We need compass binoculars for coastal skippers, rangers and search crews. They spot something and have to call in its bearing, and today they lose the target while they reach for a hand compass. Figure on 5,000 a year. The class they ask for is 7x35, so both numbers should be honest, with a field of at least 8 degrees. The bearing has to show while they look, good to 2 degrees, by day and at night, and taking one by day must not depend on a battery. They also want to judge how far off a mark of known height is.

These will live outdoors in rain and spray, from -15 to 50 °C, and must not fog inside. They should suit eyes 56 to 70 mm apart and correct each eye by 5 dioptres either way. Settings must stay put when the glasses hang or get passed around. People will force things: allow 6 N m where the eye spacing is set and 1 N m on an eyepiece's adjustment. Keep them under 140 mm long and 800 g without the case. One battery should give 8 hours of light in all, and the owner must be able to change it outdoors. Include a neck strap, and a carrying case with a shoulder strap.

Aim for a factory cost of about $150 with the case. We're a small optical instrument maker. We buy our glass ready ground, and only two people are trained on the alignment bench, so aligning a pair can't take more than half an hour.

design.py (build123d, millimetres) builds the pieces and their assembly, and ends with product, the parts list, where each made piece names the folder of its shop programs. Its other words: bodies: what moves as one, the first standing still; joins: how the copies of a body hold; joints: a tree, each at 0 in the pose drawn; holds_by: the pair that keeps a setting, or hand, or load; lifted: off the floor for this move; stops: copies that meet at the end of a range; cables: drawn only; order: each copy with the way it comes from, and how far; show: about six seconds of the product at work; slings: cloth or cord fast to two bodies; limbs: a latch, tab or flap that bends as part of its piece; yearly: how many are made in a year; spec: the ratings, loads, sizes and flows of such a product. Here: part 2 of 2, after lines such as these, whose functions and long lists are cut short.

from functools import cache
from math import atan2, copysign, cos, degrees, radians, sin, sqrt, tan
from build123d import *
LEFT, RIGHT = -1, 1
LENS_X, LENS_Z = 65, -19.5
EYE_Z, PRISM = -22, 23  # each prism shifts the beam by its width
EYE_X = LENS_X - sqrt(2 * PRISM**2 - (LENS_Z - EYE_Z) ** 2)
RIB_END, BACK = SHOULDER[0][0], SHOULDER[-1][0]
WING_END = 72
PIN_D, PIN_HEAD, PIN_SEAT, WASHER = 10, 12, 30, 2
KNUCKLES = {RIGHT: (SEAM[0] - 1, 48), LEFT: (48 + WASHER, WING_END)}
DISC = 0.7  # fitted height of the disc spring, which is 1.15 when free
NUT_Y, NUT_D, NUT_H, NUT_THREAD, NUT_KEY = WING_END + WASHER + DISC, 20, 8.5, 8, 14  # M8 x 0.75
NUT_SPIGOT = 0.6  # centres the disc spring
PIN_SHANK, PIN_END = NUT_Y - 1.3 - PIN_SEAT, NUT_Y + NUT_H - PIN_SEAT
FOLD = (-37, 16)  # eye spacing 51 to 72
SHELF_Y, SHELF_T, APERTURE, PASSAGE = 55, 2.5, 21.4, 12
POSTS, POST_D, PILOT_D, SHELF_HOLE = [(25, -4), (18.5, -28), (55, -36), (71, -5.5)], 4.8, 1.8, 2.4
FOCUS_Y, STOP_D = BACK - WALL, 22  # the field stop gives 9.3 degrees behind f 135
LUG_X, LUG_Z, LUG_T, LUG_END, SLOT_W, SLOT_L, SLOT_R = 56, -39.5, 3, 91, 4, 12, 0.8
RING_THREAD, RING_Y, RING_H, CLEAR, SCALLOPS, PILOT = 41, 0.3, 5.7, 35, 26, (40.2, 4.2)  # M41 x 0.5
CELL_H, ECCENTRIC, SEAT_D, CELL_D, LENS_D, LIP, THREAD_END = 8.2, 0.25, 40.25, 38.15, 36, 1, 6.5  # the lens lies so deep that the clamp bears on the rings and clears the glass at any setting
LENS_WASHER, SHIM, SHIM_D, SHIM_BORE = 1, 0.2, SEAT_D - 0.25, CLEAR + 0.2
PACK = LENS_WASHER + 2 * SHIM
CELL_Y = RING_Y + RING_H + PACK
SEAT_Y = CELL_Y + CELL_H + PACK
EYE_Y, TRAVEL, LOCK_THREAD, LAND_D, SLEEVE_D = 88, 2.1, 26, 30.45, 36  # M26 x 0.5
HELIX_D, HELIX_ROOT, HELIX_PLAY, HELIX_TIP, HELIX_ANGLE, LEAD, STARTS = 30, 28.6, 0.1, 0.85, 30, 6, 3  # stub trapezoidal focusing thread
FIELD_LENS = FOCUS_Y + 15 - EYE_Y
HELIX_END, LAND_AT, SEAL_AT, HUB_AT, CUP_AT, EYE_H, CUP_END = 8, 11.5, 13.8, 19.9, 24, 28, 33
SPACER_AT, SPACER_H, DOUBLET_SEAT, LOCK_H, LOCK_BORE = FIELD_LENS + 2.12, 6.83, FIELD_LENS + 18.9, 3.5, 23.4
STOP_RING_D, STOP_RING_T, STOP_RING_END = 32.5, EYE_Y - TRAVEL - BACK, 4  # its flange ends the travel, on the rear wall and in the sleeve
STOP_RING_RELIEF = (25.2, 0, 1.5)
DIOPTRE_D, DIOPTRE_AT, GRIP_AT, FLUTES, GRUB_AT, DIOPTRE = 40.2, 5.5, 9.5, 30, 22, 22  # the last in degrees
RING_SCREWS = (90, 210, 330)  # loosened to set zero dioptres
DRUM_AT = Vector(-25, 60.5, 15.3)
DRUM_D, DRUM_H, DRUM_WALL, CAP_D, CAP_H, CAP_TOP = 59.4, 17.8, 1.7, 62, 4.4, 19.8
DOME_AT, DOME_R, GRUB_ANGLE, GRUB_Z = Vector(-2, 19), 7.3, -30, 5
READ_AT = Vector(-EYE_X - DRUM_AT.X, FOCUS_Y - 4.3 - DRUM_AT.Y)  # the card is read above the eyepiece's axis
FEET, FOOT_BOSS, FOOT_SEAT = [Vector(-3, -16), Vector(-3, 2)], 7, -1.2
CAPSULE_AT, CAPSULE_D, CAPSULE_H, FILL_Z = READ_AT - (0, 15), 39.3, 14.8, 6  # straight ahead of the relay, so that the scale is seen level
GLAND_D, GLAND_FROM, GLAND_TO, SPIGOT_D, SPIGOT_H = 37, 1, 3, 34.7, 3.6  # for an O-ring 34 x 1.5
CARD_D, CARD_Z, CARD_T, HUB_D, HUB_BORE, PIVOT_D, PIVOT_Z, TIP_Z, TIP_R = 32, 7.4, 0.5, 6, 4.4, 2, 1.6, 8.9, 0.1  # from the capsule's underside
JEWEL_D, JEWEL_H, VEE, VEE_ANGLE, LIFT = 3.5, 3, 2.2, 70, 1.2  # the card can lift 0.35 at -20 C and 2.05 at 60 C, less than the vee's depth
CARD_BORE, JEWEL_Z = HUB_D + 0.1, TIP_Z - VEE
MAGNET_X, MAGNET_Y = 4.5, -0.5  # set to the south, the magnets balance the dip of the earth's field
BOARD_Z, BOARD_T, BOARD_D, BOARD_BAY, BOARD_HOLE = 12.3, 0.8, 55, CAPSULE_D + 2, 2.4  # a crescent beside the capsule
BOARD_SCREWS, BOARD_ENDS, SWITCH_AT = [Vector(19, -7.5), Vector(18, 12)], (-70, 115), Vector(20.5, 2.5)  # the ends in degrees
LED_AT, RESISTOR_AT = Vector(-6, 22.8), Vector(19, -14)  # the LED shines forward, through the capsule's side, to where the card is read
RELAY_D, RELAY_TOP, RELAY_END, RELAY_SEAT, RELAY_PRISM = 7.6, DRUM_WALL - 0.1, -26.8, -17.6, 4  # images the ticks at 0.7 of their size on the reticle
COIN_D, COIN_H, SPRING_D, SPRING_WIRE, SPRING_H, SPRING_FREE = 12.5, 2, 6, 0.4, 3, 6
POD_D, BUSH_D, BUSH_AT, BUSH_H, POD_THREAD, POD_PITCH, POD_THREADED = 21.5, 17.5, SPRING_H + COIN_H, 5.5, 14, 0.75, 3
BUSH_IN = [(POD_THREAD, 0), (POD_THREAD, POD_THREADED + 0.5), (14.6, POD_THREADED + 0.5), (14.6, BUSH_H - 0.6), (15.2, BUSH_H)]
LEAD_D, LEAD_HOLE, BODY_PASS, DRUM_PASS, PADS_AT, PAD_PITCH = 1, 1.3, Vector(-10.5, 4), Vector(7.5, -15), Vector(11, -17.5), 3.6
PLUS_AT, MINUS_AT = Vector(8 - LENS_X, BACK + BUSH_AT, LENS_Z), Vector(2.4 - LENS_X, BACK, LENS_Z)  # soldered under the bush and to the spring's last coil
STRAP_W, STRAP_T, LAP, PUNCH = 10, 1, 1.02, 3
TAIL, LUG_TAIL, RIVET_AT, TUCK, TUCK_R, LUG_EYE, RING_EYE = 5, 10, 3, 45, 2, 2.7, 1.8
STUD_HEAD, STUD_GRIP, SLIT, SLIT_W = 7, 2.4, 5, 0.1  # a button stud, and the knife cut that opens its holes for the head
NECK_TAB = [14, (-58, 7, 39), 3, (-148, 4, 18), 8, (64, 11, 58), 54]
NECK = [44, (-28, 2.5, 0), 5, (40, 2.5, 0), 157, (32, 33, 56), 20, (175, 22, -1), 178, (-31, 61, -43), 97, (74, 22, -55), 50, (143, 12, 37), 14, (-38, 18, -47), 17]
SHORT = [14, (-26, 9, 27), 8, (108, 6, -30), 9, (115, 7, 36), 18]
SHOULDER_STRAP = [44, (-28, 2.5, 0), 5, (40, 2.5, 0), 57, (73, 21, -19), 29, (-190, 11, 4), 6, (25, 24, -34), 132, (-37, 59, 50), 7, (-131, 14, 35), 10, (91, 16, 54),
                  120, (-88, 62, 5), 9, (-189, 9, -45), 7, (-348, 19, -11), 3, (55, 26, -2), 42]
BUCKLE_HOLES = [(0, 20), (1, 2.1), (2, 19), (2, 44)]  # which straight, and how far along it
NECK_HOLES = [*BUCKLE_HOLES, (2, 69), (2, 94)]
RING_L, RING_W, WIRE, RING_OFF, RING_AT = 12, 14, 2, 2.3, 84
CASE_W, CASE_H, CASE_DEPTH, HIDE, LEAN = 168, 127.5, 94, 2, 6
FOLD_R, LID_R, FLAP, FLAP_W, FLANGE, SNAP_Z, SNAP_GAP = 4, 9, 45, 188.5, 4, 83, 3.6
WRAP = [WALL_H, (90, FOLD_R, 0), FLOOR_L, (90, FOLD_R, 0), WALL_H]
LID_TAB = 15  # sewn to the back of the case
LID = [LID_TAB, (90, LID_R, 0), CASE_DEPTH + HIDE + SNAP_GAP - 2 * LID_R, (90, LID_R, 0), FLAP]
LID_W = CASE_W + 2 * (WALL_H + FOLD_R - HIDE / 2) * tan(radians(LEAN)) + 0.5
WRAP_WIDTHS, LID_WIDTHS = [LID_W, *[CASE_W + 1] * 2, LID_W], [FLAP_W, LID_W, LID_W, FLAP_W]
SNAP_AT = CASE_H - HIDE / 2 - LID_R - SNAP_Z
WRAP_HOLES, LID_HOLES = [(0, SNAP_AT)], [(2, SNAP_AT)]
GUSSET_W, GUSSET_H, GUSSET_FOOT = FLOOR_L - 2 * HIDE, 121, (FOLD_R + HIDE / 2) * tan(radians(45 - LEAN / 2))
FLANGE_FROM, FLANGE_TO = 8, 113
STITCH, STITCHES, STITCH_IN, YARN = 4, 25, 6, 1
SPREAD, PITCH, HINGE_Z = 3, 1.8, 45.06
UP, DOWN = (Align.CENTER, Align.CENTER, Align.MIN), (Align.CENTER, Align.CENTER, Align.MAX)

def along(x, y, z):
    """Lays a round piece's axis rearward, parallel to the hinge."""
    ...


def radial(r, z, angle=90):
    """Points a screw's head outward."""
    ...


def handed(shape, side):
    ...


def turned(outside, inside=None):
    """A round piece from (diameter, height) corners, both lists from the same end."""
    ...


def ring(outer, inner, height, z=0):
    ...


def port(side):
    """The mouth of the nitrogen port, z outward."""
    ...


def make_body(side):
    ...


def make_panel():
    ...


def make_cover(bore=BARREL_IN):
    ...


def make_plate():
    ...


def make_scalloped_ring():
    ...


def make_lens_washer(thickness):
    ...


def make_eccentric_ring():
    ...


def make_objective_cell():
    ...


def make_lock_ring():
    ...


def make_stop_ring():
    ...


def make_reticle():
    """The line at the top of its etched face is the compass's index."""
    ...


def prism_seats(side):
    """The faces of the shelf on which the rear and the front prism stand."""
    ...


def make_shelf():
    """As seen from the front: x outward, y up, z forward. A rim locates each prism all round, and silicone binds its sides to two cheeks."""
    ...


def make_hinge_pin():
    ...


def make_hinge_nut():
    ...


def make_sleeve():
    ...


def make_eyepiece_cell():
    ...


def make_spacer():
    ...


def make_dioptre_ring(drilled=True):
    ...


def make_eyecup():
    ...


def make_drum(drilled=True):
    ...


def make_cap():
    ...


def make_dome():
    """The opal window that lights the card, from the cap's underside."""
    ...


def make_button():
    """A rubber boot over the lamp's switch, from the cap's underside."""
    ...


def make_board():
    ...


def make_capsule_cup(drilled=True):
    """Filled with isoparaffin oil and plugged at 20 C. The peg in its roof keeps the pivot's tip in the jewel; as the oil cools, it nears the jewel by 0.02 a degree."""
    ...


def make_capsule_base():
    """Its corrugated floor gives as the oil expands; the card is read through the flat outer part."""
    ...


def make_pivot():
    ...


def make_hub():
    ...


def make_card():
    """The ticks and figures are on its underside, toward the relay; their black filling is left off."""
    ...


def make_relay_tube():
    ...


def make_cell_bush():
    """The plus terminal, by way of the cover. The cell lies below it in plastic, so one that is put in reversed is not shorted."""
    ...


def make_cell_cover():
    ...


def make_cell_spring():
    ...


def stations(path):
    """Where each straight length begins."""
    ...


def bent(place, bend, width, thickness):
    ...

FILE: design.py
def band(path, widths, thickness, holes=()):
    """Leather along a path; there is a width for each end and each bend."""
    places, slopes = stations(path), [0, *[tan(radians(skew)) for *_, skew in path[1::2]], 0]
    with BuildPart() as piece:
        for k, (place, length) in enumerate(zip(places, path[::2])):
            with BuildSketch(Plane(place)):
                Polygon(*[(x + s * widths[i] / 2 * slopes[i], s * widths[i] / 2) for x, i, s in ((0, k, 1), (0, k, -1), (length, k + 1, -1), (length, k + 1, 1))], align=None)
                for at in [at for straight, at in holes if straight == k]:
                    with Locations((at, 0)):
                        Circle(PUNCH / 2, mode=Mode.SUBTRACT)
        extrude(amount=thickness / 2, both=True)
        add([bent(place * Pos(length, 0), bend, width, thickness) for place, length, bend, width in zip(places, path[::2], path[1::2], widths[1:])])
    return piece.part


def eye(radius, way=1, tail=TAIL):
    """A strap's end, folded round a bar and laid back on the strap; and how far from the bar the rivet sits."""
    c, s = cos(radians(TUCK)), sin(radians(TUCK))
    rise = (radius * (1 + c) - LAP - TUCK_R * (1 - c)) / s
    return [tail, (-way * TUCK, TUCK_R, 0), rise, (way * (180 + TUCK), radius, 0)], (TUCK_R + radius) * s + rise * c + RIVET_AT


def riveted(path, first, last, holes=()):
    """The path with an eye at its start, if it has one, and at its end; and its holes."""
    (start, start_at), (end, end_at) = first or ([], 0), last
    path = start + path + end[::-1]
    n = len(path) // 2
    return path, [*holes, (n, RIVET_AT), (n - 2, path[-5] - end_at), *([(0, start[0] - RIVET_AT), (2, start_at)] if first else [])]


STRAPS = {
    "tab": riveted(NECK_TAB, eye(LUG_EYE, tail=LUG_TAIL), eye(RING_EYE, -1)),
    "neck": riveted(NECK, None, eye(LUG_EYE, tail=LUG_TAIL), NECK_HOLES),
    "short": riveted(SHORT, eye(RING_EYE), eye(RING_EYE)),
    "shoulder": riveted(SHOULDER_STRAP, None, eye(RING_EYE, -1), BUCKLE_HOLES),
}
BUCKLED = ("short", "tab")
# The studs' holes, and the way that their slits lead: away from the strap's tip, and so from the edge on which the stud bears
BUTTONHOLES = {"tab": (STRAPS["tab"][1][-2:], 1), "neck": (STRAPS["neck"][1][-2:], -1)}


def slit(path, straight, at, way):
    """The cut of a buttonhole; it follows the strap into the next bend."""
    run = path[2 * straight] - at if way > 0 else at
    with BuildPart() as cut:
        add(band([run, path[2 * straight + way], SLIT], [SLIT_W] * 3, LAP))
        Sphere(PUNCH / 2 + SLIT, mode=Mode.INTERSECT)
    return stations(path)[straight] * Pos(at, 0) * Rot(0, 0, 90 - 90 * way) * cut.part


def make_strap(name):
    path, holes = STRAPS[name]
    places = stations(path)
    with BuildPart() as strap:
        add(band(path, [STRAP_W] * len(path), STRAP_T, holes))
        with BuildSketch(Plane.XY.rotated((0, 0, 180)), Plane(places[-1] * Pos(path[-1], 0))):
            Circle(STRAP_W / 2)
            split(bisect_by=Plane.YZ)
        extrude(amount=STRAP_T / 2, both=True)
        if name in BUCKLED:  # slot for the buckle's prong
            add(bent(places[-3] * Pos(path[-5], 0), path[-4], PUNCH, 1.2 * STRAP_T), mode=Mode.SUBTRACT)
        if name in BUTTONHOLES:
            buttoned, way = BUTTONHOLES[name]
            add([slit(path, *hole, way) for hole in buttoned], mode=Mode.SUBTRACT)
    return strap.part


def make_wrap():
    return band(WRAP, WRAP_WIDTHS, HIDE, WRAP_HOLES)


def make_lid():
    return band(LID, LID_WIDTHS, HIDE, LID_HOLES)


def make_gusset():
    """A side of the case, lying on its outer face, with flanges to be sewn to the wrap."""
    across = [FLANGE, (90, FOLD_R, 0), GUSSET_W, (90, FOLD_R, 0), FLANGE]
    with BuildPart() as gusset:
        add(Pos(0, GUSSET_H, HIDE / 2) * Rot(0, 0, -90) * band([GUSSET_H - GUSSET_FOOT, (90 - LEAN, FOLD_R, 0), FLANGE], [GUSSET_W] * 3, HIDE))
        add(Pos(-GUSSET_W / 2, (FLANGE_FROM + FLANGE_TO) / 2, HIDE / 2) * stations(across)[1].inverse() * band(across, [FLANGE_TO - FLANGE_FROM] * 4, HIDE))
        with Locations((0, RING_AT, HIDE)):
            Hole(PUNCH / 2, HIDE)
    return gusset.part


# Bought parts


def make_strap_ring():
    path = Pos(RING_L / 2, 0) * RectangleRounded(RING_L, RING_W, WIRE)
    with BuildPart() as piece:
        with BuildSketch(Plane.XZ):
            Circle(WIRE / 2)
        sweep(path=path.wire())
    return piece.part

def make_ring_stud():
    """Riveted through the case's side; the ring swings in its head."""
    stud = turned([(8, -HIDE - 1), (8, -HIDE), (PUNCH, -HIDE), (PUNCH, 0), (9, 0), (9, 0.6), (6, 1), (6, 3.8), (4, 4.6)])
    return stud - Pos(0, 0, RING_OFF) * Rot(90, 0, 0) * Cylinder(WIRE / 2 + 0.1, RING_W)


def make_buckle():
    """Frame, keeper, roller and prong, from the middle bar."""
    frame = make_strap_ring()
    with BuildPart() as piece:
        add([frame, Rot(0, -146, 0) * Pos(0.3, 0) * frame])
        with Locations((RING_L, 0)):
            Cylinder(1.25, STRAP_W - 0.5, rotation=(90, 0, 0))
        with Locations(Rot(0, 81.5, 0)):
            Cylinder(0.6, RING_L + 1, align=UP)
    return piece.part


def make_rivet(head=5.2, grip=LAP + STRAP_T):
    """A rivet as set, or a button stud."""
    z = grip / 2
    cap = [(PUNCH, z), (head, z), (head, z + 0.3), (head / 2, z + 1)]
    return turned([(d, -z) for d, z in cap[::-1]] + cap)


def make_stitches():
    """A seam's thread where it shows; what lies in the leather is left out."""
    return turned([(YARN * d, STITCH * (k + z)) for k in range(STITCHES) for d, z in ((0.3, 0), (1, 0.25), (1, 0.75), (0.3, 1))])


def make_snap(socket):
    """A half of the press stud, from the flap's outer face."""
    wall = -HIDE - SNAP_GAP
    if socket:
        return turned([(11, -HIDE - 3), (11, -HIDE), (PUNCH, -HIDE), (PUNCH, 0), (12, 0), (12, 0.6), (9, 1.6)], [(4.2, -HIDE - 3), (4.9, -HIDE - 2.2), (4.9, -HIDE - 0.8), (0, -HIDE - 0.8), (0, 1.6)])
    return turned([(9.5, wall - HIDE - 0.6), (9.5, wall - HIDE), (PUNCH, wall - HIDE), (PUNCH, wall), (10.5, wall), (10.5, wall + 0.6), (4.1, wall + 0.6), (4.8, wall + 1.4), (4.8, wall + 2.2), (4, wall + 2.6)])

def make_lens(d, front, rear, thickness):
    """Radii of its faces (0: flat) and its thickness on the axis. The rear edge lies on z = 0."""
    sag = [r - sqrt(r * r - d * d / 4) if r else 0 for r in (front, rear)]
    ends = [(0, sag[1] - thickness), (d / 2, sum(sag) - thickness), (d / 2, 0), (0, sag[1])]
    with BuildPart() as lens:
        with BuildSketch(Plane.XZ):
            with BuildLine():
                TangentArc(ends[:2], tangent=(1, 0)) if front else Line(ends[:2])
                Line(ends[1:3])
                TangentArc(ends[3], ends[2], tangent=(1, 0))
                Line(ends[0], ends[3])
            make_face()
        revolve(axis=Axis.Z)
    return lens.part


def make_prism():
    with BuildPart() as prism:
        with BuildSketch(Plane.XZ):
            Polygon((-PRISM, 0), (PRISM, 0), (PRISM, 0.5), (2, PRISM - 1.5), (-2, PRISM - 1.5), (-PRISM, 0.5), align=None)
        extrude(amount=PRISM / 2, both=True)
        with BuildSketch():
            SlotOverall(2 * PRISM, PRISM)
        extrude(amount=PRISM, taper=3, mode=Mode.INTERSECT)
    return prism.part


def make_relay_prism():
    with BuildPart() as prism:
        with BuildSketch(Plane.YZ):
            Polygon((-RELAY_PRISM / 2, 0), (RELAY_PRISM / 2, -RELAY_PRISM), (RELAY_PRISM / 2, 0), align=None)
        extrude(amount=RELAY_PRISM / 2, both=True)
    return prism.part


def make_screw(d, length, head=0, sunk=False):
    """Pan head, countersunk, or headless."""
    crown = [(d, (d - head) / 2), (head, 0)] if sunk else [(d, 0), (head, 0), (head, 1), (0.67 * head, 1.8)] if head else [(d, 0)]
    with BuildPart() as screw:
        add(turned([(0.75 * d, -length), (d, 0.25 - length), *crown]))
        with BuildSketch(Plane.XY.offset(crown[-1][1])):
            Rectangle(head, 0.5) if head else RegularPolygon(0.26 * d, 6)
        extrude(amount=-0.6, mode=Mode.SUBTRACT)
    return screw.part


def make_jewel():
    top, mouth = JEWEL_Z + JEWEL_H, 0.26 + 2 * (VEE - 0.05) * tan(radians(VEE_ANGLE / 2))
    return turned([(JEWEL_D - 0.04, JEWEL_Z), (JEWEL_D - 0.04, top)], [(mouth, JEWEL_Z), (0.26, TIP_Z - 0.05), (0, TIP_Z), (0, top)])


def make_coin_cell():
    """From the flat end of its can, which is plus, to the minus pole."""
    can = COIN_H - 0.3
    return turned([(COIN_D - 0.6, 0), (COIN_D, 0.3), (COIN_D, can - 0.3), (COIN_D - 0.6, can), (9.8, can), (9.8, COIN_H)])


def make_o_ring(bore, cord):
    return Torus((bore + cord) / 2, cord / 2)


def make_switch():
    with BuildPart() as switch:
        Box(6, 6, 3.5, align=UP)
        with GridLocations(7, 4.5, 2, 2):
            Box(2, 0.7, 0.3, align=UP)
        with Locations((0, 0, 3.5)):
            Hole(1.85, 1.3)
    return switch.part


half = {side: Pos(0, 0, HINGE_Z) * Rot(-PITCH, 0, 0) * Rot(0, -side * SPREAD, 0) for side in (LEFT, RIGHT)}
fronts = [half[side] * along(side * LENS_X, 0, LENS_Z) for side in half]
eyes = [half[side] * along(side * EYE_X, EYE_Y, EYE_Z) for side in half]
shelves = {side: half[side] * Pos(0, SHELF_Y, 0) * Rot(90, 0, 0) for side in half}
hinge = half[RIGHT] * along(0, 0, 0)
drum = half[LEFT] * Pos(DRUM_AT)
capsule = drum * Pos(CAPSULE_AT) * Pos(0, 0, DRUM_WALL)
pod = half[LEFT] * along(-LENS_X, BACK, LENS_Z)
bush = pod * Pos(0, 0, BUSH_AT)
switch = drum * Pos(SWITCH_AT) * Pos(0, 0, BOARD_Z + BOARD_T)
case = Rot(0, 0, 37) * Pos(17.5, 220, 0)
sides = {side: case * Pos(0, CASE_DEPTH / 2, 0) * Rot(0, 0, 90 - 90 * side) * Pos(CASE_W / 2, 0, HIDE) * Rot(0, LEAN, 0) for side in half}
lid = case * Plane((0, CASE_DEPTH + HIDE / 2, SNAP_Z + SNAP_AT - LID_TAB), x_dir=(0, 0, 1), z_dir=(0, -1, 0)).location
snap = case * Pos(0, -HIDE - SNAP_GAP, SNAP_Z) * Rot(90, 0, 0)
rings = [sides[side] * Pos(RING_OFF, 0, RING_AT) * Rot(0, droop, 0) for side, droop in ((LEFT, -LEAN), (RIGHT, 54))]


def hung(bar, radius, name):
    """Places a strap by the bar in its first eye: x along the strap, z toward its tail."""
    return bar * Pos(0, 0, -radius) * stations(STRAPS[name][0])[2].inverse()


def on_hole(place, name, hole, side=1):
    """Between a strap and the tail that lies on that side of it."""
    path, holes = STRAPS[name]
    straight, at = holes[hole]
    return place * stations(path)[straight] * Pos(at, 0, side * LAP / 2)


def buckled(place, name, side=1):
    """The buckle in a strap's last eye, which is folded to that side."""
    path = STRAPS[name][0]
    return place * stations(path)[-3] * Pos(path[-5], 0, side * RING_EYE) * Rot(90 + 90 * side, 0, 0)


tab = hung(half[RIGHT] * Pos(LUG_X, LUG_END - LUG_T / 2, LUG_Z) * Rot(180, 0, -90), LUG_EYE, "tab")
short = hung(rings[0] * Pos(RING_L, 0) * Rot(180, 90, 0), RING_EYE, "short")
buckles = [buckled(short, "short"), buckled(tab, "tab", -1)]
shoulder, neck = (buckle * Pos(1.8, 0, 2.57) * Rot(0, 12, 0) * Pos(-path[0], 0) for buckle, path in zip(buckles, (SHOULDER_STRAP, NECK)))
rivets = [on_hole(short, "short", 1), on_hole(short, "short", 3), on_hole(shoulder, "shoulder", -1, -1), on_hole(tab, "tab", 1, -1)]
studs = [on_hole(neck, "neck", -1), on_hole(tab, "tab", 3)]
seams = [place * Pos(-STITCH_IN, face * (CASE_DEPTH / 2 + 0.3 * YARN), FLANGE_FROM + 2) for place in sides.values() for face in (-1, 1)]


def copies(places, move, shape):
    return [place * move * shape for place in places]


if __name__ == "__main__":
    cover, plate, panel, shelf = make_cover(), make_plate(), make_panel(), make_shelf()
    assembly = Compound(children=[
        half[LEFT] * make_body(LEFT),  # Left body-1
        half[RIGHT] * make_body(RIGHT),  # Right body-1
        half[LEFT] * handed(cover, LEFT),  # Left cover-1
        half[RIGHT] * cover,  # Right cover-1
        half[LEFT] * handed(plate, LEFT),  # Left plate-1
        half[RIGHT] * plate,  # Right plate-1
        half[LEFT] * handed(panel, LEFT),  # Left panel-1
        half[RIGHT] * panel,  # Right panel-1
        *copies(fronts, Pos(0, 0, RING_Y), make_scalloped_ring()),  # Scalloped ring
        *copies([front * Pos(0, 0, y) for front in fronts for y in (SEAT_Y - LENS_WASHER, CELL_Y - PACK)], Pos(), make_lens_washer(LENS_WASHER)),  # Lens washer
        *copies([front * Pos(0, 0, y - k * SHIM) for front in fronts for y in (SEAT_Y - LENS_WASHER, CELL_Y) for k in (1, 2)], Pos(), make_lens_washer(SHIM)),  # Lens shim
        *copies(fronts, Pos(0, 0, CELL_Y), make_eccentric_ring()),  # Eccentric ring
        *copies(fronts, Pos(0, ECCENTRIC, CELL_Y), make_objective_cell()),  # Objective cell
        *copies(fronts, Pos(0, 0, CELL_Y + CELL_H - LIP - 0.04), make_lens(LENS_D, 71.4, 240.9, 9.5)),  # Objective
        shelves[LEFT] * handed(shelf, LEFT),  # Left shelf-1
        shelves[RIGHT] * shelf,  # Right shelf-1
        *copies([shelves[side] * seat.location for side in half for seat in prism_seats(side)], Pos(), make_prism()),  # Prism
        *copies([shelves[side] * Pos(side * x, z) for side in half for x, z in POSTS], Pos(0, 0, SHELF_T), make_screw(2.2, 9.5, 4.2)),  # Shelf screw
        *copies([half[side] * port(side) for side in half], Pos(0, 0, -0.1), make_screw(2, 5, 3.8, sunk=True)),  # Gas plug
        hinge * Pos(0, 0, PIN_SEAT) * make_hinge_pin(),  # Hinge pin-1
        hinge * Pos(0, 0, KNUCKLES[RIGHT][1]) * ring(20, 10.5, WASHER),  # Friction washer-1
        hinge * Pos(0, 0, WING_END) * ring(20, 10.5, WASHER),  # Thrust washer-1
        hinge * Pos(0, 0, NUT_Y - DISC) * turned([(20, 0), (20, 0.5)], [(10.2, DISC - 0.5), (10.2, DISC)]),  # Disc spring-1
        hinge * Pos(0, 0, NUT_Y) * make_hinge_nut(),  # Hinge nut-1
        hinge * radial(NUT_THREAD / 2 + 6, NUT_Y + NUT_H / 2) * make_screw(2, 6),  # Lock screw-1
        *copies(eyes, Pos(0, 0, BACK - EYE_Y), make_sleeve()),  # Sleeve
        *copies(eyes, Pos(), make_eyepiece_cell()),  # Eyepiece cell
        *copies(eyes, Pos(0, 0, FIELD_LENS - LOCK_H), make_lock_ring()),  # Lock ring
        *copies(eyes, Pos(0, 0, FIELD_LENS + 1.7), make_lens(25, 0, 25.85, 4.92)),  # Field lens
        *copies(eyes, Pos(0, 0, SPACER_AT), make_spacer()),  # Spacer
        *copies(eyes, Pos(0, 0, DOUBLET_SEAT - 0.1), make_lens(25, 21.17, 118.66, 14.04)),  # Eye lens
        *copies(eyes, Pos(0, 0, SEAL_AT), make_o_ring(28, 1.5)),  # Eyepiece seal
        *copies(eyes, Pos(), make_stop_ring()),  # Stop ring
        *copies(eyes, Pos(), make_dioptre_ring()),  # Dioptre ring
        *copies([place * radial(LAND_D / 2, GRUB_AT, a) for place in eyes for a in RING_SCREWS], Pos(0, 0, 4), make_screw(2, 4)),  # Ring screw
        *copies(eyes, Pos(), make_eyecup()),  # Eyecup
        half[LEFT] * along(-EYE_X, FOCUS_Y, EYE_Z) * make_reticle(),  # Reticle-1
        drum * make_drum(),  # Drum-1
        drum * radial(DRUM_D / 2 - 0.5, GRUB_Z, GRUB_ANGLE) * make_screw(2, 4),  # Purge plug-1
        *copies([drum * Pos(p) for p in FEET], Pos(0, 0, FOOT_SEAT), make_screw(2.2, 9.5, 4.2)),  # Drum screw
        drum * Pos(READ_AT) * make_relay_tube(),  # Relay tube-1
        drum * Pos(READ_AT) * Pos(0, 0, RELAY_SEAT + 1.2) * make_lens(6, 0, 4.65, 2.3),  # Relay lens-1
        drum * Pos(READ_AT) * Pos(0, 0, RELAY_END) * make_relay_prism(),  # Relay prism-1
        capsule * make_capsule_cup(),  # Capsule cup-1
        capsule * make_capsule_base(),  # Capsule base-1
        capsule * Pos(0, 0, (GLAND_FROM + GLAND_TO) / 2) * make_o_ring(34, 1.5),  # Capsule seal-1
        capsule * radial(CAPSULE_D / 2 - 0.05, FILL_Z) * make_screw(2, 2),  # Fill plug-1
        capsule * make_pivot(),  # Pivot-1
        capsule * make_hub(),  # Hub-1
        capsule * make_jewel(),  # Jewel-1
        capsule * Pos(0, 0, CARD_Z) * make_card(),  # Card-1
        *copies([capsule * Pos(side * MAGNET_X, MAGNET_Y) for side in half], Pos(0, 0, CARD_Z), Box(2, 14, 1, align=DOWN)),  # Magnet
        drum * Pos(0, 0, BOARD_Z) * make_board(),  # Lamp board-1
        *copies([drum * Pos(p) for p in BOARD_SCREWS], Pos(0, 0, BOARD_Z + BOARD_T), make_screw(2.2, 6.5, 4.2)),  # Board screw
        switch * make_switch(),  # Switch-1
        switch * turned([(3.5, 2.7), (3.5, 5.85), (3.2, 6)]),  # Switch plunger-1
        drum * Pos(LED_AT) * Pos(0, 0, BOARD_Z + BOARD_T) * Box(3, 2, 1, align=UP),  # LED-1
        drum * Pos(RESISTOR_AT) * Pos(0, 0, BOARD_Z + BOARD_T) * Box(2, 1.25, 0.5, align=UP),  # Resistor-1
        drum * make_cap(),  # Cap-1
        drum * Pos(DOME_AT) * Pos(0, 0, DRUM_H) * make_dome(),  # Dome-1
        drum * Pos(SWITCH_AT) * Pos(0, 0, DRUM_H) * make_button(),  # Button-1
        pod * make_cell_spring(),  # Cell spring-1
        bush * make_cell_bush(),  # Cell bush-1
        bush * Rot(180, 0, 0) * make_coin_cell(),  # Coin cell-1
        bush * make_cell_cover(),  # Cell cover-1
        bush * Pos(0, 0, (POD_THREADED + BUSH_H) / 2) * make_o_ring(12, 1.5),  # Cover seal-1
        tab * make_strap("tab"),  # Neck tab-1
        neck * make_strap("neck"),  # Neck strap-1
        *copies(studs, Pos(), make_rivet(STUD_HEAD, STUD_GRIP)),  # Strap stud
        case * Pos(0, HIDE / 2, SNAP_Z + SNAP_AT) * Rot(0, 90, 0) * Rot(-90, 0, 0) * make_wrap(),  # Case wrap-1
        lid * make_lid(),  # Case lid-1
        *copies(sides.values(), Rot(90, -90, 0), make_gusset()),  # Gusset
        *copies(seams, Pos(), make_stitches()),  # Stitches
        snap * make_snap(True),  # Snap socket-1
        snap * make_snap(False),  # Snap stud-1
        *copies(sides.values(), Pos(0, 0, RING_AT) * Rot(0, 90, 0), make_ring_stud()),  # Ring stud
        *copies(rings, Pos(), make_strap_ring()),  # Strap ring
        short * make_strap("short"),  # Short strap-1
        *copies(buckles, Pos(), make_buckle()),  # Buckle
        shoulder * make_strap("shoulder"),  # Shoulder strap-1
        *copies(rivets, Pos(), make_rivet()),  # Rivet
    ])


def made(folder, material, finish, *threads, **more):
    return {"folder": folder, "material": material, "finish": finish, **({"threads": list(threads)} if threads else {}), **more}


def bought(name, material, finish, *threads, **more):
    return {"bought": name, "material": material, "finish": finish, **({"threads": list(threads)} if threads else {}), **more}


def thread(male, d, pitch, start, end, place=Pos()):
    return {"male": male, "d": d, "pitch": pitch, "from": (place * Pos(0, 0, start)).position, "to": (place * Pos(0, 0, end)).position}


def way(place):
    return Plane(place).z_dir


def put(names, direction, travel=30):
    return {"put": names.split(", "), "from": direction, "travel": travel}


def threaded(names):
    return {"put": names.split(", "), "in_place": "threaded"}


def set_rivets(*numbers):
    return [put(f"Rivet-{n}", way(rivets[n - 1]), 4) for n in numbers]


def group(name, first, *steps):
    return {"group": name, "steps": [{"put": [first]}, *steps]}


def lead(start, pad, apart):
    """From a terminal in the pod, along the body's walls and through the drum's foot, to a pad of the board."""
    body, floor = DRUM_AT + BODY_PASS, DRUM_AT + DRUM_PASS
    route = [((-52, FOCUS_Y - 2, -6), (1, 0, 1)), (body - (0, -1, 11), (0, -1, 2)), (body - (0, 0, 5), (0, 0, 1)), (DRUM_AT + (-5, -6, -2.5), (1, -0.5, 0)), (floor + (0, 0, 1), (0, 0, 1))]
    route = [(start, (0, -1, 0)), ((start.X, FOCUS_Y - 0.5, start.Z), (0, -1, 0)), *[(Vector(p) + (apart, 0, 0), to) for p, to in route], (DRUM_AT + pad + (0, 0, BOARD_Z), (0, 0, 1))]
    return [["left half", (half[LEFT] * Pos(p)).position, Vector(to).normalized().transform(Plane(half[LEFT]).reverse_transform, is_direction=True)] for p, to in route]


def names(pieces, n, each=1):
    """The copies in the n-th half, which has so many of each."""
    return [f"{piece}-{each * (n - 1) + k + 1}" for piece in pieces.split(", ") for k in range(each)]


BLACK, ANODISED, ALLOY, GLASS = "#26292b plastic", "black anodised aluminium", "aluminium 6061-T6", ("glass", "clear glass")
HANDS = [("Left", LEFT, 1), ("Right", RIGHT, 2)]
EYEPIECE = "Eyepiece cell, Lock ring, Field lens, Spacer, Eye lens, Eyepiece seal, Stop ring, Dioptre ring, Eyecup"
rear, up = way(hinge), way(drum)
order = []

for hand, side, n in HANDS:
    order += [
        group(f"prisms {n}", f"{hand} shelf-1", put(f"Prism-{2 * n - 1}", rear), put(f"Prism-{2 * n}", -rear)),
        group(f"objective {n}", f"Objective cell-{n}", put(f"Objective-{n}", -rear), put(f"Eccentric ring-{n}", rear)),
        group(f"lenses {n}", f"Eyepiece cell-{n}", *[put(name, -rear) for name in names("Eye lens, Spacer, Field lens, Lock ring", n)], put(f"Eyepiece seal-{n}", rear)),
        group(f"eyepiece {n}", f"Sleeve-{n}", put(f"@lenses {n}", rear) | {"lead": LEAD, "at": eyes[n - 1].position}, put(f"Stop ring-{n}", -rear)),
        group(f"telescope {n}", f"{hand} body-1", *([put("Reticle-1", -rear, 70), put("Cell spring-1", rear), put("Cell bush-1", rear)] if side == LEFT else []),
              put(f"@prisms {n}", -rear, 70), put(", ".join(names("Shelf screw", n, len(POSTS))), -rear, 50),
              *[put(name, -rear) for name in names(f"{hand} panel, {hand} cover, {hand} plate", 1)], put(f"@eyepiece {n}", rear),
              put(f"Dioptre ring-{n}", rear), *[put(name, way(eyes[n - 1] * radial(0, 0, a)), 8) for name, a in zip(names("Ring screw", n, 3), RING_SCREWS)],
              put(f"Eyecup-{n}", rear))]

order += [
    {"put": ["@telescope 1"]}, put("Friction washer-1", -rear, 60), put("@telescope 2", -rear, 130), put("Hinge pin-1", -rear, 90),
    *[put(name, rear, 55) for name in names("Thrust washer, Disc spring, Hinge nut", 1)], put("Lock screw-1", way(hinge * radial(0, 0)), 10),
    # With the halves hinged and the key slots still open, the objectives are focused, collimated and sealed; then they are clamped.
    *[put(name, -rear) for n in (1, 2) for name in (f"Lens washer-{2 * n - 1}", *names("Lens shim", 2 * n - 1, 2), f"@objective {n}")],
    *[put(name, -rear) for n in (1, 2) for name in (*names("Lens shim", 2 * n, 2), f"Lens washer-{2 * n}", f"Scalloped ring-{n}")],
    put("Drum-1", up), group("relay", "Relay tube-1", put("Relay lens-1", up), put("Relay prism-1", -up)), put("@relay", up, 50), put("Drum screw-1, Drum screw-2", up),
    group("card", "Hub-1", put("Jewel-1", up), put("Card-1", -up), put("Magnet-1, Magnet-2", -up)),
    group("capsule", "Capsule base-1", *[put(name, up) for name in ("Pivot-1", "Capsule seal-1", "@card", "Capsule cup-1")], put("Fill plug-1", way(capsule * radial(0, 0)), 8)),
    put("@capsule", up), group("lamp", "Lamp board-1", put("Switch-1, Switch plunger-1", up), put("LED-1, Resistor-1", up)), put("@lamp", up), put("Board screw-1, Board screw-2", up),
    group("cap", "Cap-1", put("Dome-1, Button-1", -up)), put("@cap", up), put("Purge plug-1", way(drum * radial(0, 0, GRUB_ANGLE)), 10),
    *[put(f"Gas plug-{n}", way(half[side] * port(side)), 10) for _, side, n in HANDS],
    put("Coin cell-1", rear), group("cell cover", "Cell cover-1", put("Cover seal-1", -rear)), put("@cell cover", rear),
    put("Buckle-2", way(buckles[1])), *[put(f"Strap stud-{n}", way(studs[n - 1]), 3) for n in (1, 2)], threaded("Neck tab-1"), *set_rivets(4), threaded("Neck strap-1"),
    group("case", "Case wrap-1", put("Case lid-1", (0, 0, 1), 60), put("Snap socket-1, Snap stud-1", way(snap)), *[step for _, side, n in HANDS for step in (
              put(f"Gusset-{n}", Plane(sides[side]).x_dir), threaded(", ".join(names("Stitches", n, 2))), put(f"Ring stud-{n}, Strap ring-{n}", Plane(sides[side]).x_dir))],
          put("Buckle-1", way(buckles[0])), threaded("Short strap-1"), *set_rivets(1, 2), threaded("Shoulder strap-1"), *set_rivets(3)),
    put("@case", (0, 0, 1), 150),
]

# The capsule's damping oil, the nitrogen in bodies and drum, and the grease on the focusing threads and their O-rings are no pieces; the hinge runs dry
product = {
    "name": "7x35 compass binoculars",
    "yearly": 5000,
    "pieces": {
        **{f"{hand} {part}": made(f"{hand.lower()}_{part}", "PC", BLACK) for hand, *_ in HANDS for part in ("body", "plate", "panel", "shelf")},
        **{f"{hand} cover": made(f"{hand.lower()}_cover", "PC", BLACK, thread(False, RING_THREAD, 0.5, 0, THREAD_END, along(side * LENS_X, 0, LENS_Z))) for hand, side, _ in HANDS},
        "Scalloped ring": made("scalloped_ring", "PC", "black plastic", thread(True, RING_THREAD, 0.5, 0, PILOT[1])),
        "Lens washer": made("lens_washer", "brass C260", "brass"),
        "Lens shim": made("lens_shim", "brass C260", "brass"),
        "Eccentric ring": made("eccentric_ring", "brass C360", "brass"),
        "Objective cell": made("objective_cell", ALLOY, ANODISED),
        "Hinge pin": made("hinge_pin", "brass C360", "nickel", thread(True, NUT_THREAD, 0.75, PIN_SHANK + 1, PIN_END)),
        "Hinge nut": made("hinge_nut", "brass C360", "nickel", thread(False, NUT_THREAD, 0.75, -NUT_SPIGOT, NUT_H)),
        "Sleeve": made("sleeve", ALLOY, ANODISED),
        "Eyepiece cell": made("eyepiece_cell", ALLOY, ANODISED, thread(False, LOCK_THREAD, 0.5, 0, FIELD_LENS)),
        "Lock ring": made("lock_ring", ALLOY, ANODISED, thread(True, LOCK_THREAD, 0.5, 0, LOCK_H)),
        "Stop ring": made("stop_ring", ALLOY, ANODISED, thread(True, LOCK_THREAD, 0.5, STOP_RING_RELIEF[2], STOP_RING_END)),
        "Spacer": made("spacer", ALLOY, ANODISED),
        "Dioptre ring": made("dioptre_ring", "aluminium A380", "#26292b paint"),  # die-cast, so that its set screws pull on metal
        "Eyecup": made("eyecup", "rubber EPDM", "black rubber"),
        "Drum": made("drum", "PC", BLACK),
        "Cap": made("cap", "PC", "gloss black plastic"),
        "Dome": made("dome", "PC", "white plastic"),
        "Button": made("button", "rubber EPDM", "black rubber"),
        "Relay tube": made("relay_tube", ALLOY, ANODISED),
        "Capsule cup": made("capsule_cup", "copolyester", "clear"),
        "Capsule base": made("capsule_base", "copolyester", "clear"),
        "Pivot": made("pivot", "stainless steel 316", "hard chrome"),  # spring-hard wire with a hard-chromed point: non-magnetic, since it stands between the card's magnets
        "Hub": made("hub", "brass C360", "brass"),
        "Card": made("card", "PET", "white plastic"),  # opal, like the dome: both pass light
        "Lamp board": made("lamp_board", "FR4", "white"),
        "Cell bush": made("cell_bush", "brass C360", "nickel", thread(False, POD_THREAD, POD_PITCH, 0, BUSH_IN[1][1])),
        "Cell cover": made("cell_cover", "brass C360", "nickel", thread(True, POD_THREAD, POD_PITCH, 0, POD_THREADED)),
        "Cell spring": made("cell_spring", "spring steel", "nickel"),
        **{name: made(name.lower().replace(" ", "_"), "leather", "#303434 leather") for name in ("Neck tab", "Neck strap", "Short strap", "Shoulder strap")},
        "Case wrap": made("case_wrap", "leather", "#251f1c leather"),
        "Case lid": made("case_lid", "leather", "#251f1c leather"),
        "Gusset": made("gusset", "leather", "#1c1c1c leather"),
        "Ring stud": bought("rivet-back stud with rectangular strap ring 12 x 10 x 2", "brass", "nickel", set=True),
        "Strap ring": bought("rivet-back stud with rectangular strap ring 12 x 10 x 2", "brass", "nickel"),
        "Buckle": bought("roller buckle with keeper for a 10 mm strap", "brass", "nickel"),
        "Rivet": bought("double-cap leather rivet 5 mm", "brass", "nickel", set=True),
        "Strap stud": bought("double-headed button stud for leather straps, heads 7 mm, shank 3 x 2.4", "brass", "nickel"),
        "Stitches": bought("waxed polyester sewing thread 1 mm", "fabric", "#4a4c4c fabric"),
        **{name: bought("ring-spring snap for leather goods, cap 12", "brass", "nickel", set=True) for name in ("Snap socket", "Snap stud")},
        "Objective": bought("achromatic doublet 36 mm, f 135 mm, back focus 130.4, coated 400-700 nm", "glass", "#a9a0d8 clear glass", grams=22),
        "Prism": bought("Porro prism 46 x 23, barium crown glass", *GLASS, grams=36),
        "Field lens": bought("coated plano-convex field lens 25 mm, f 50", *GLASS, grams=4.1),
        "Eye lens": bought("cemented eye doublet 25 mm, f 30, coated", *GLASS, grams=21),
        "Reticle": bought("etched reticle 25 x 1.5 with a flat, 5 mil divisions and an index line", *GLASS),
        "Relay lens": bought("singlet lens 6 mm, plano-convex, f 9 mm, glass", *GLASS),
        "Relay prism": bought("right-angle prism 4 mm", *GLASS),
        "Jewel": bought("sapphire vee jewel 3.5 x 3, 70 degrees, 2.2 deep, bottom radius 0.2", "glass", "#c04050 clear glass"),
        "Magnet": bought("alnico bar magnet 14 x 2 x 1", "steel", "steel"),
        "Friction washer": {"bought": "NYLON M10"},
        "Thrust washer": bought("ISO7089 M10", "brass", "brass"),
        "Disc spring": bought("disc spring DIN 2093 C, 20 x 10.2 x 0.5, 254 N", "stainless spring steel 301", "stainless steel", flexible=True),
        "Eyepiece seal": bought("O-ring 28 x 1.5, NBR of 50 Shore A, greased", "rubber NBR", "black rubber"),
        "Capsule seal": {"bought": "ORING 34x1.5"},
        "Cover seal": {"bought": "ORING 12x1.5"},
        **{name: bought(size, "stainless steel 316", "stainless steel") for name, size in (
            ("Shelf screw", "TAPPING 2.2x9.5"), ("Drum screw", "TAPPING 2.2x9.5"), ("Board screw", "TAPPING 2.2x6.5"), ("Lock screw", "ISO4026 M2x6"),
            ("Ring screw", "ISO4026 M2x4"), ("Purge plug", "ISO4026 M2x4"), ("Fill plug", "ISO4026 M2x2"))},
        "Gas plug": bought("slotted countersunk screw ISO 2009, M2 x 5", "brass", "brass", thread(True, 2, 0.4, -1, -5)),
        **{name: bought("tactile switch 6 x 6 x 6, surface mount, 1.6 N, non-magnetic (brass cover, bronze dome)", *look) for name, look in (
            ("Switch", ("pa6", "black plastic")), ("Switch plunger", ("pom", "grey plastic")))},
        "LED": bought("red side-view LED 3 x 2 x 1, surface mount, 1.85 V and at least 10 mcd at 4 mA", "PC", "red plastic"),
        "Resistor": bought("chip resistor 2 x 1.25, 300 ohms", "glass", "black plastic"),
        "Coin cell": bought("lithium coin cell CR1220, 3 V, 0.038 Ah", "nickel steel can with filling", "steel", grams=0.8),
    },
    "bodies": {
        "left half": ["Left body-1"],
        "right half": [*names("Right body, Right cover, Right plate, Right panel, Right shelf, Hinge pin, Friction washer, Thrust washer, Disc spring, Hinge nut, Lock screw, Neck tab", 1),
                       *names("Scalloped ring, Eccentric ring, Objective cell, Objective, Gas plug, Sleeve, Buckle, Strap stud", 2), "Rivet-4",
                       *names("Prism, Lens washer", 2, 2), *names("Lens shim", 2, 4), *names("Shelf screw", 2, len(POSTS))],
        **{f"{hand.lower()} eyepiece": names(EYEPIECE, n) + names("Ring screw", n, 3) for hand, _, n in HANDS},
        "card": ["Hub-1", "Jewel-1", "Card-1", "Magnet-1", "Magnet-2"],
        "plunger": ["Switch plunger-1"],
    },
    "joins": [
        *[[a, b, "glue"] for hand, _, n in HANDS for a, b in (
            (f"{hand} cover-1", f"{hand} body-1"), (f"{hand} plate-1", f"{hand} cover-1"), (f"{hand} panel-1", f"{hand} body-1"), (f"Sleeve-{n}", f"{hand} body-1"),
            (f"Objective-{n}", f"Objective cell-{n}"), (f"Prism-{2 * n - 1}", f"{hand} shelf-1"), (f"Prism-{2 * n}", f"{hand} shelf-1"))],
        *[[f"{a}-1", f"{b}-1", "glue"] for a, b in (
            ("Hinge pin", "Right body"), ("Reticle", "Left body"), ("Relay tube", "Left body"), ("Relay lens", "Relay tube"), ("Relay prism", "Relay tube"),
            ("Capsule base", "Capsule cup"), ("Capsule cup", "Drum"), ("Fill plug", "Capsule cup"), ("Pivot", "Capsule base"), ("Jewel", "Hub"), ("Card", "Hub"), ("Magnet", "Card"), ("Dome", "Cap"), ("Button", "Cap"))],
        # Sealant shuts every way into the optics and the drum, and locks what it shuts; the eccentrics get it once they are set, and the leads are potted in their holes.
        *[[a, b, "glue"] for hand, _, n in HANDS for a, b in (
            (f"Objective cell-{n}", f"Eccentric ring-{n}"), (f"Eccentric ring-{n}", f"{hand} cover-1"), (f"Eye lens-{n}", f"Eyepiece cell-{n}"),
            (f"Stop ring-{n}", f"Eyepiece cell-{n}"), (f"Gas plug-{n}", f"{hand} body-1"), (f"Drum screw-{n}", "Left body-1"))],
        *[[f"{a}-1", f"{b}-1", "glue"] for a, b in (("Drum", "Left body"), ("Cap", "Drum"), ("Purge plug", "Drum"), ("Cell bush", "Left body"), ("Cell spring", "Left body"))],
        ["Magnet-2", "Card-1", "glue"], *[[name, "Lamp board-1", "solder"] for name in ("Switch-1", "LED-1", "Resistor-1")],
        *[[f"Eyecup-{n}", f"Eyepiece cell-{n}", "snap"] for n in (1, 2)],
        *[join for n in (1, 2) for join in ([f"Gusset-{n}", "Case wrap-1", "sew"], [f"Ring stud-{n}", f"Gusset-{n}", "stake"])],
        *[[name, "Case wrap-1", "sew"] for name in ("Case lid-1", *names("Stitches", 1, len(seams)))], ["Snap socket-1", "Case lid-1", "stake"], ["Snap stud-1", "Case wrap-1", "stake"],
        ["Rivet-1", "Short strap-1", "stake"], ["Rivet-2", "Short strap-1", "stake"], ["Rivet-3", "Shoulder strap-1", "stake"], ["Rivet-4", "Neck tab-1", "stake"],
    ],
    "slings": [["Neck strap-1", "left half", "right half"]],
    "cables": [{"d": LEAD_D, "finish": "red plastic", "through": lead(PLUS_AT, PADS_AT + (PAD_PITCH, 0), 0.55)},
               {"d": LEAD_D, "finish": "black plastic", "through": lead(MINUS_AT, PADS_AT, -0.55)}],
    "joints": [
        {"name": "fold", "type": "hinge", "on": "left half", "moves": "right half", "at": hinge.position, "axis": -rear, "range": FOLD, "holds_by": ["Thrust washer-1", "Left body-1"], "lifted": True},
        *[{"name": f"{hand.lower()} focus", "type": "screw", "on": f"{hand.lower()} half", "moves": f"{hand.lower()} eyepiece", "at": eyes[n - 1].position, "axis": rear,
           "pitch": LEAD, "range": [-360 * TRAVEL / LEAD, 360 * TRAVEL / LEAD], "holds_by": [f"Eyepiece seal-{n}", f"Sleeve-{n}"]} for hand, _, n in HANDS],
        {"name": "bearing", "type": "hinge", "on": "left half", "moves": "card", "at": (capsule * Pos(0, 0, TIP_Z)).position, "axis": up,
         "holds_by": "load"},  # the earth's field turns the card; on its point it also tilts 21 degrees each way to stay level
        {"name": "press", "type": "slide", "on": "left half", "moves": "plunger", "at": switch.position, "axis": -up, "range": [0, 0.25]},  # the rubber button bends down onto the plunger
    ],
    "limbs": [{"name": "lid", "of": "Case lid-1", "box": [[-FLAP, -LID_W, LID_R], [FLAP, LID_W, 2 * CASE_DEPTH]], "at": (lid * Pos(LID_TAB + LID_R, 0, LID_R)).position, "axis": Plane(lid).y_dir,
               "range": [0, 120], "with": ["Snap socket-1"]}],  # the leather bends over its whole rear fold, not about one line
    "stops": [
        *[{"joint": "fold", "at": end, "between": ["Right body-1", "Left body-1"]} for end in FOLD],
        *[{"joint": f"{hand.lower()} focus", "at": end * 360 * TRAVEL / LEAD, "between": [f"Stop ring-{n}", stop]}
          for hand, _, n in HANDS for end, stop in ((-1, f"{hand} body-1"), (1, f"Sleeve-{n}"))],
    ],
    "order": order,
    "spec": {"volts": 3, "loads": [{"joint": "fold", "newton_metres": 6}, {"joint": "left focus", "newton_metres": 1}]},  # hands against the stops
    "show": [
        {"move": {"fold": -30, "lid": 100}, "seconds": 1.2}, {"move": {"fold": -8}, "seconds": 0.8},
        {"move": {"left focus": 110, "right focus": -110}, "seconds": 1}, {"move": {"left focus": 0, "right focus": 0}, "seconds": 0.8},
        {"move": {"bearing": 200}, "seconds": 1}, {"move": {"press": 0.25}, "seconds": 0.2}, {"light": True, "seconds": 0.8}, {"move": {"press": 0, "fold": 0, "lid": 0}, "seconds": 0.6},
    ],
}
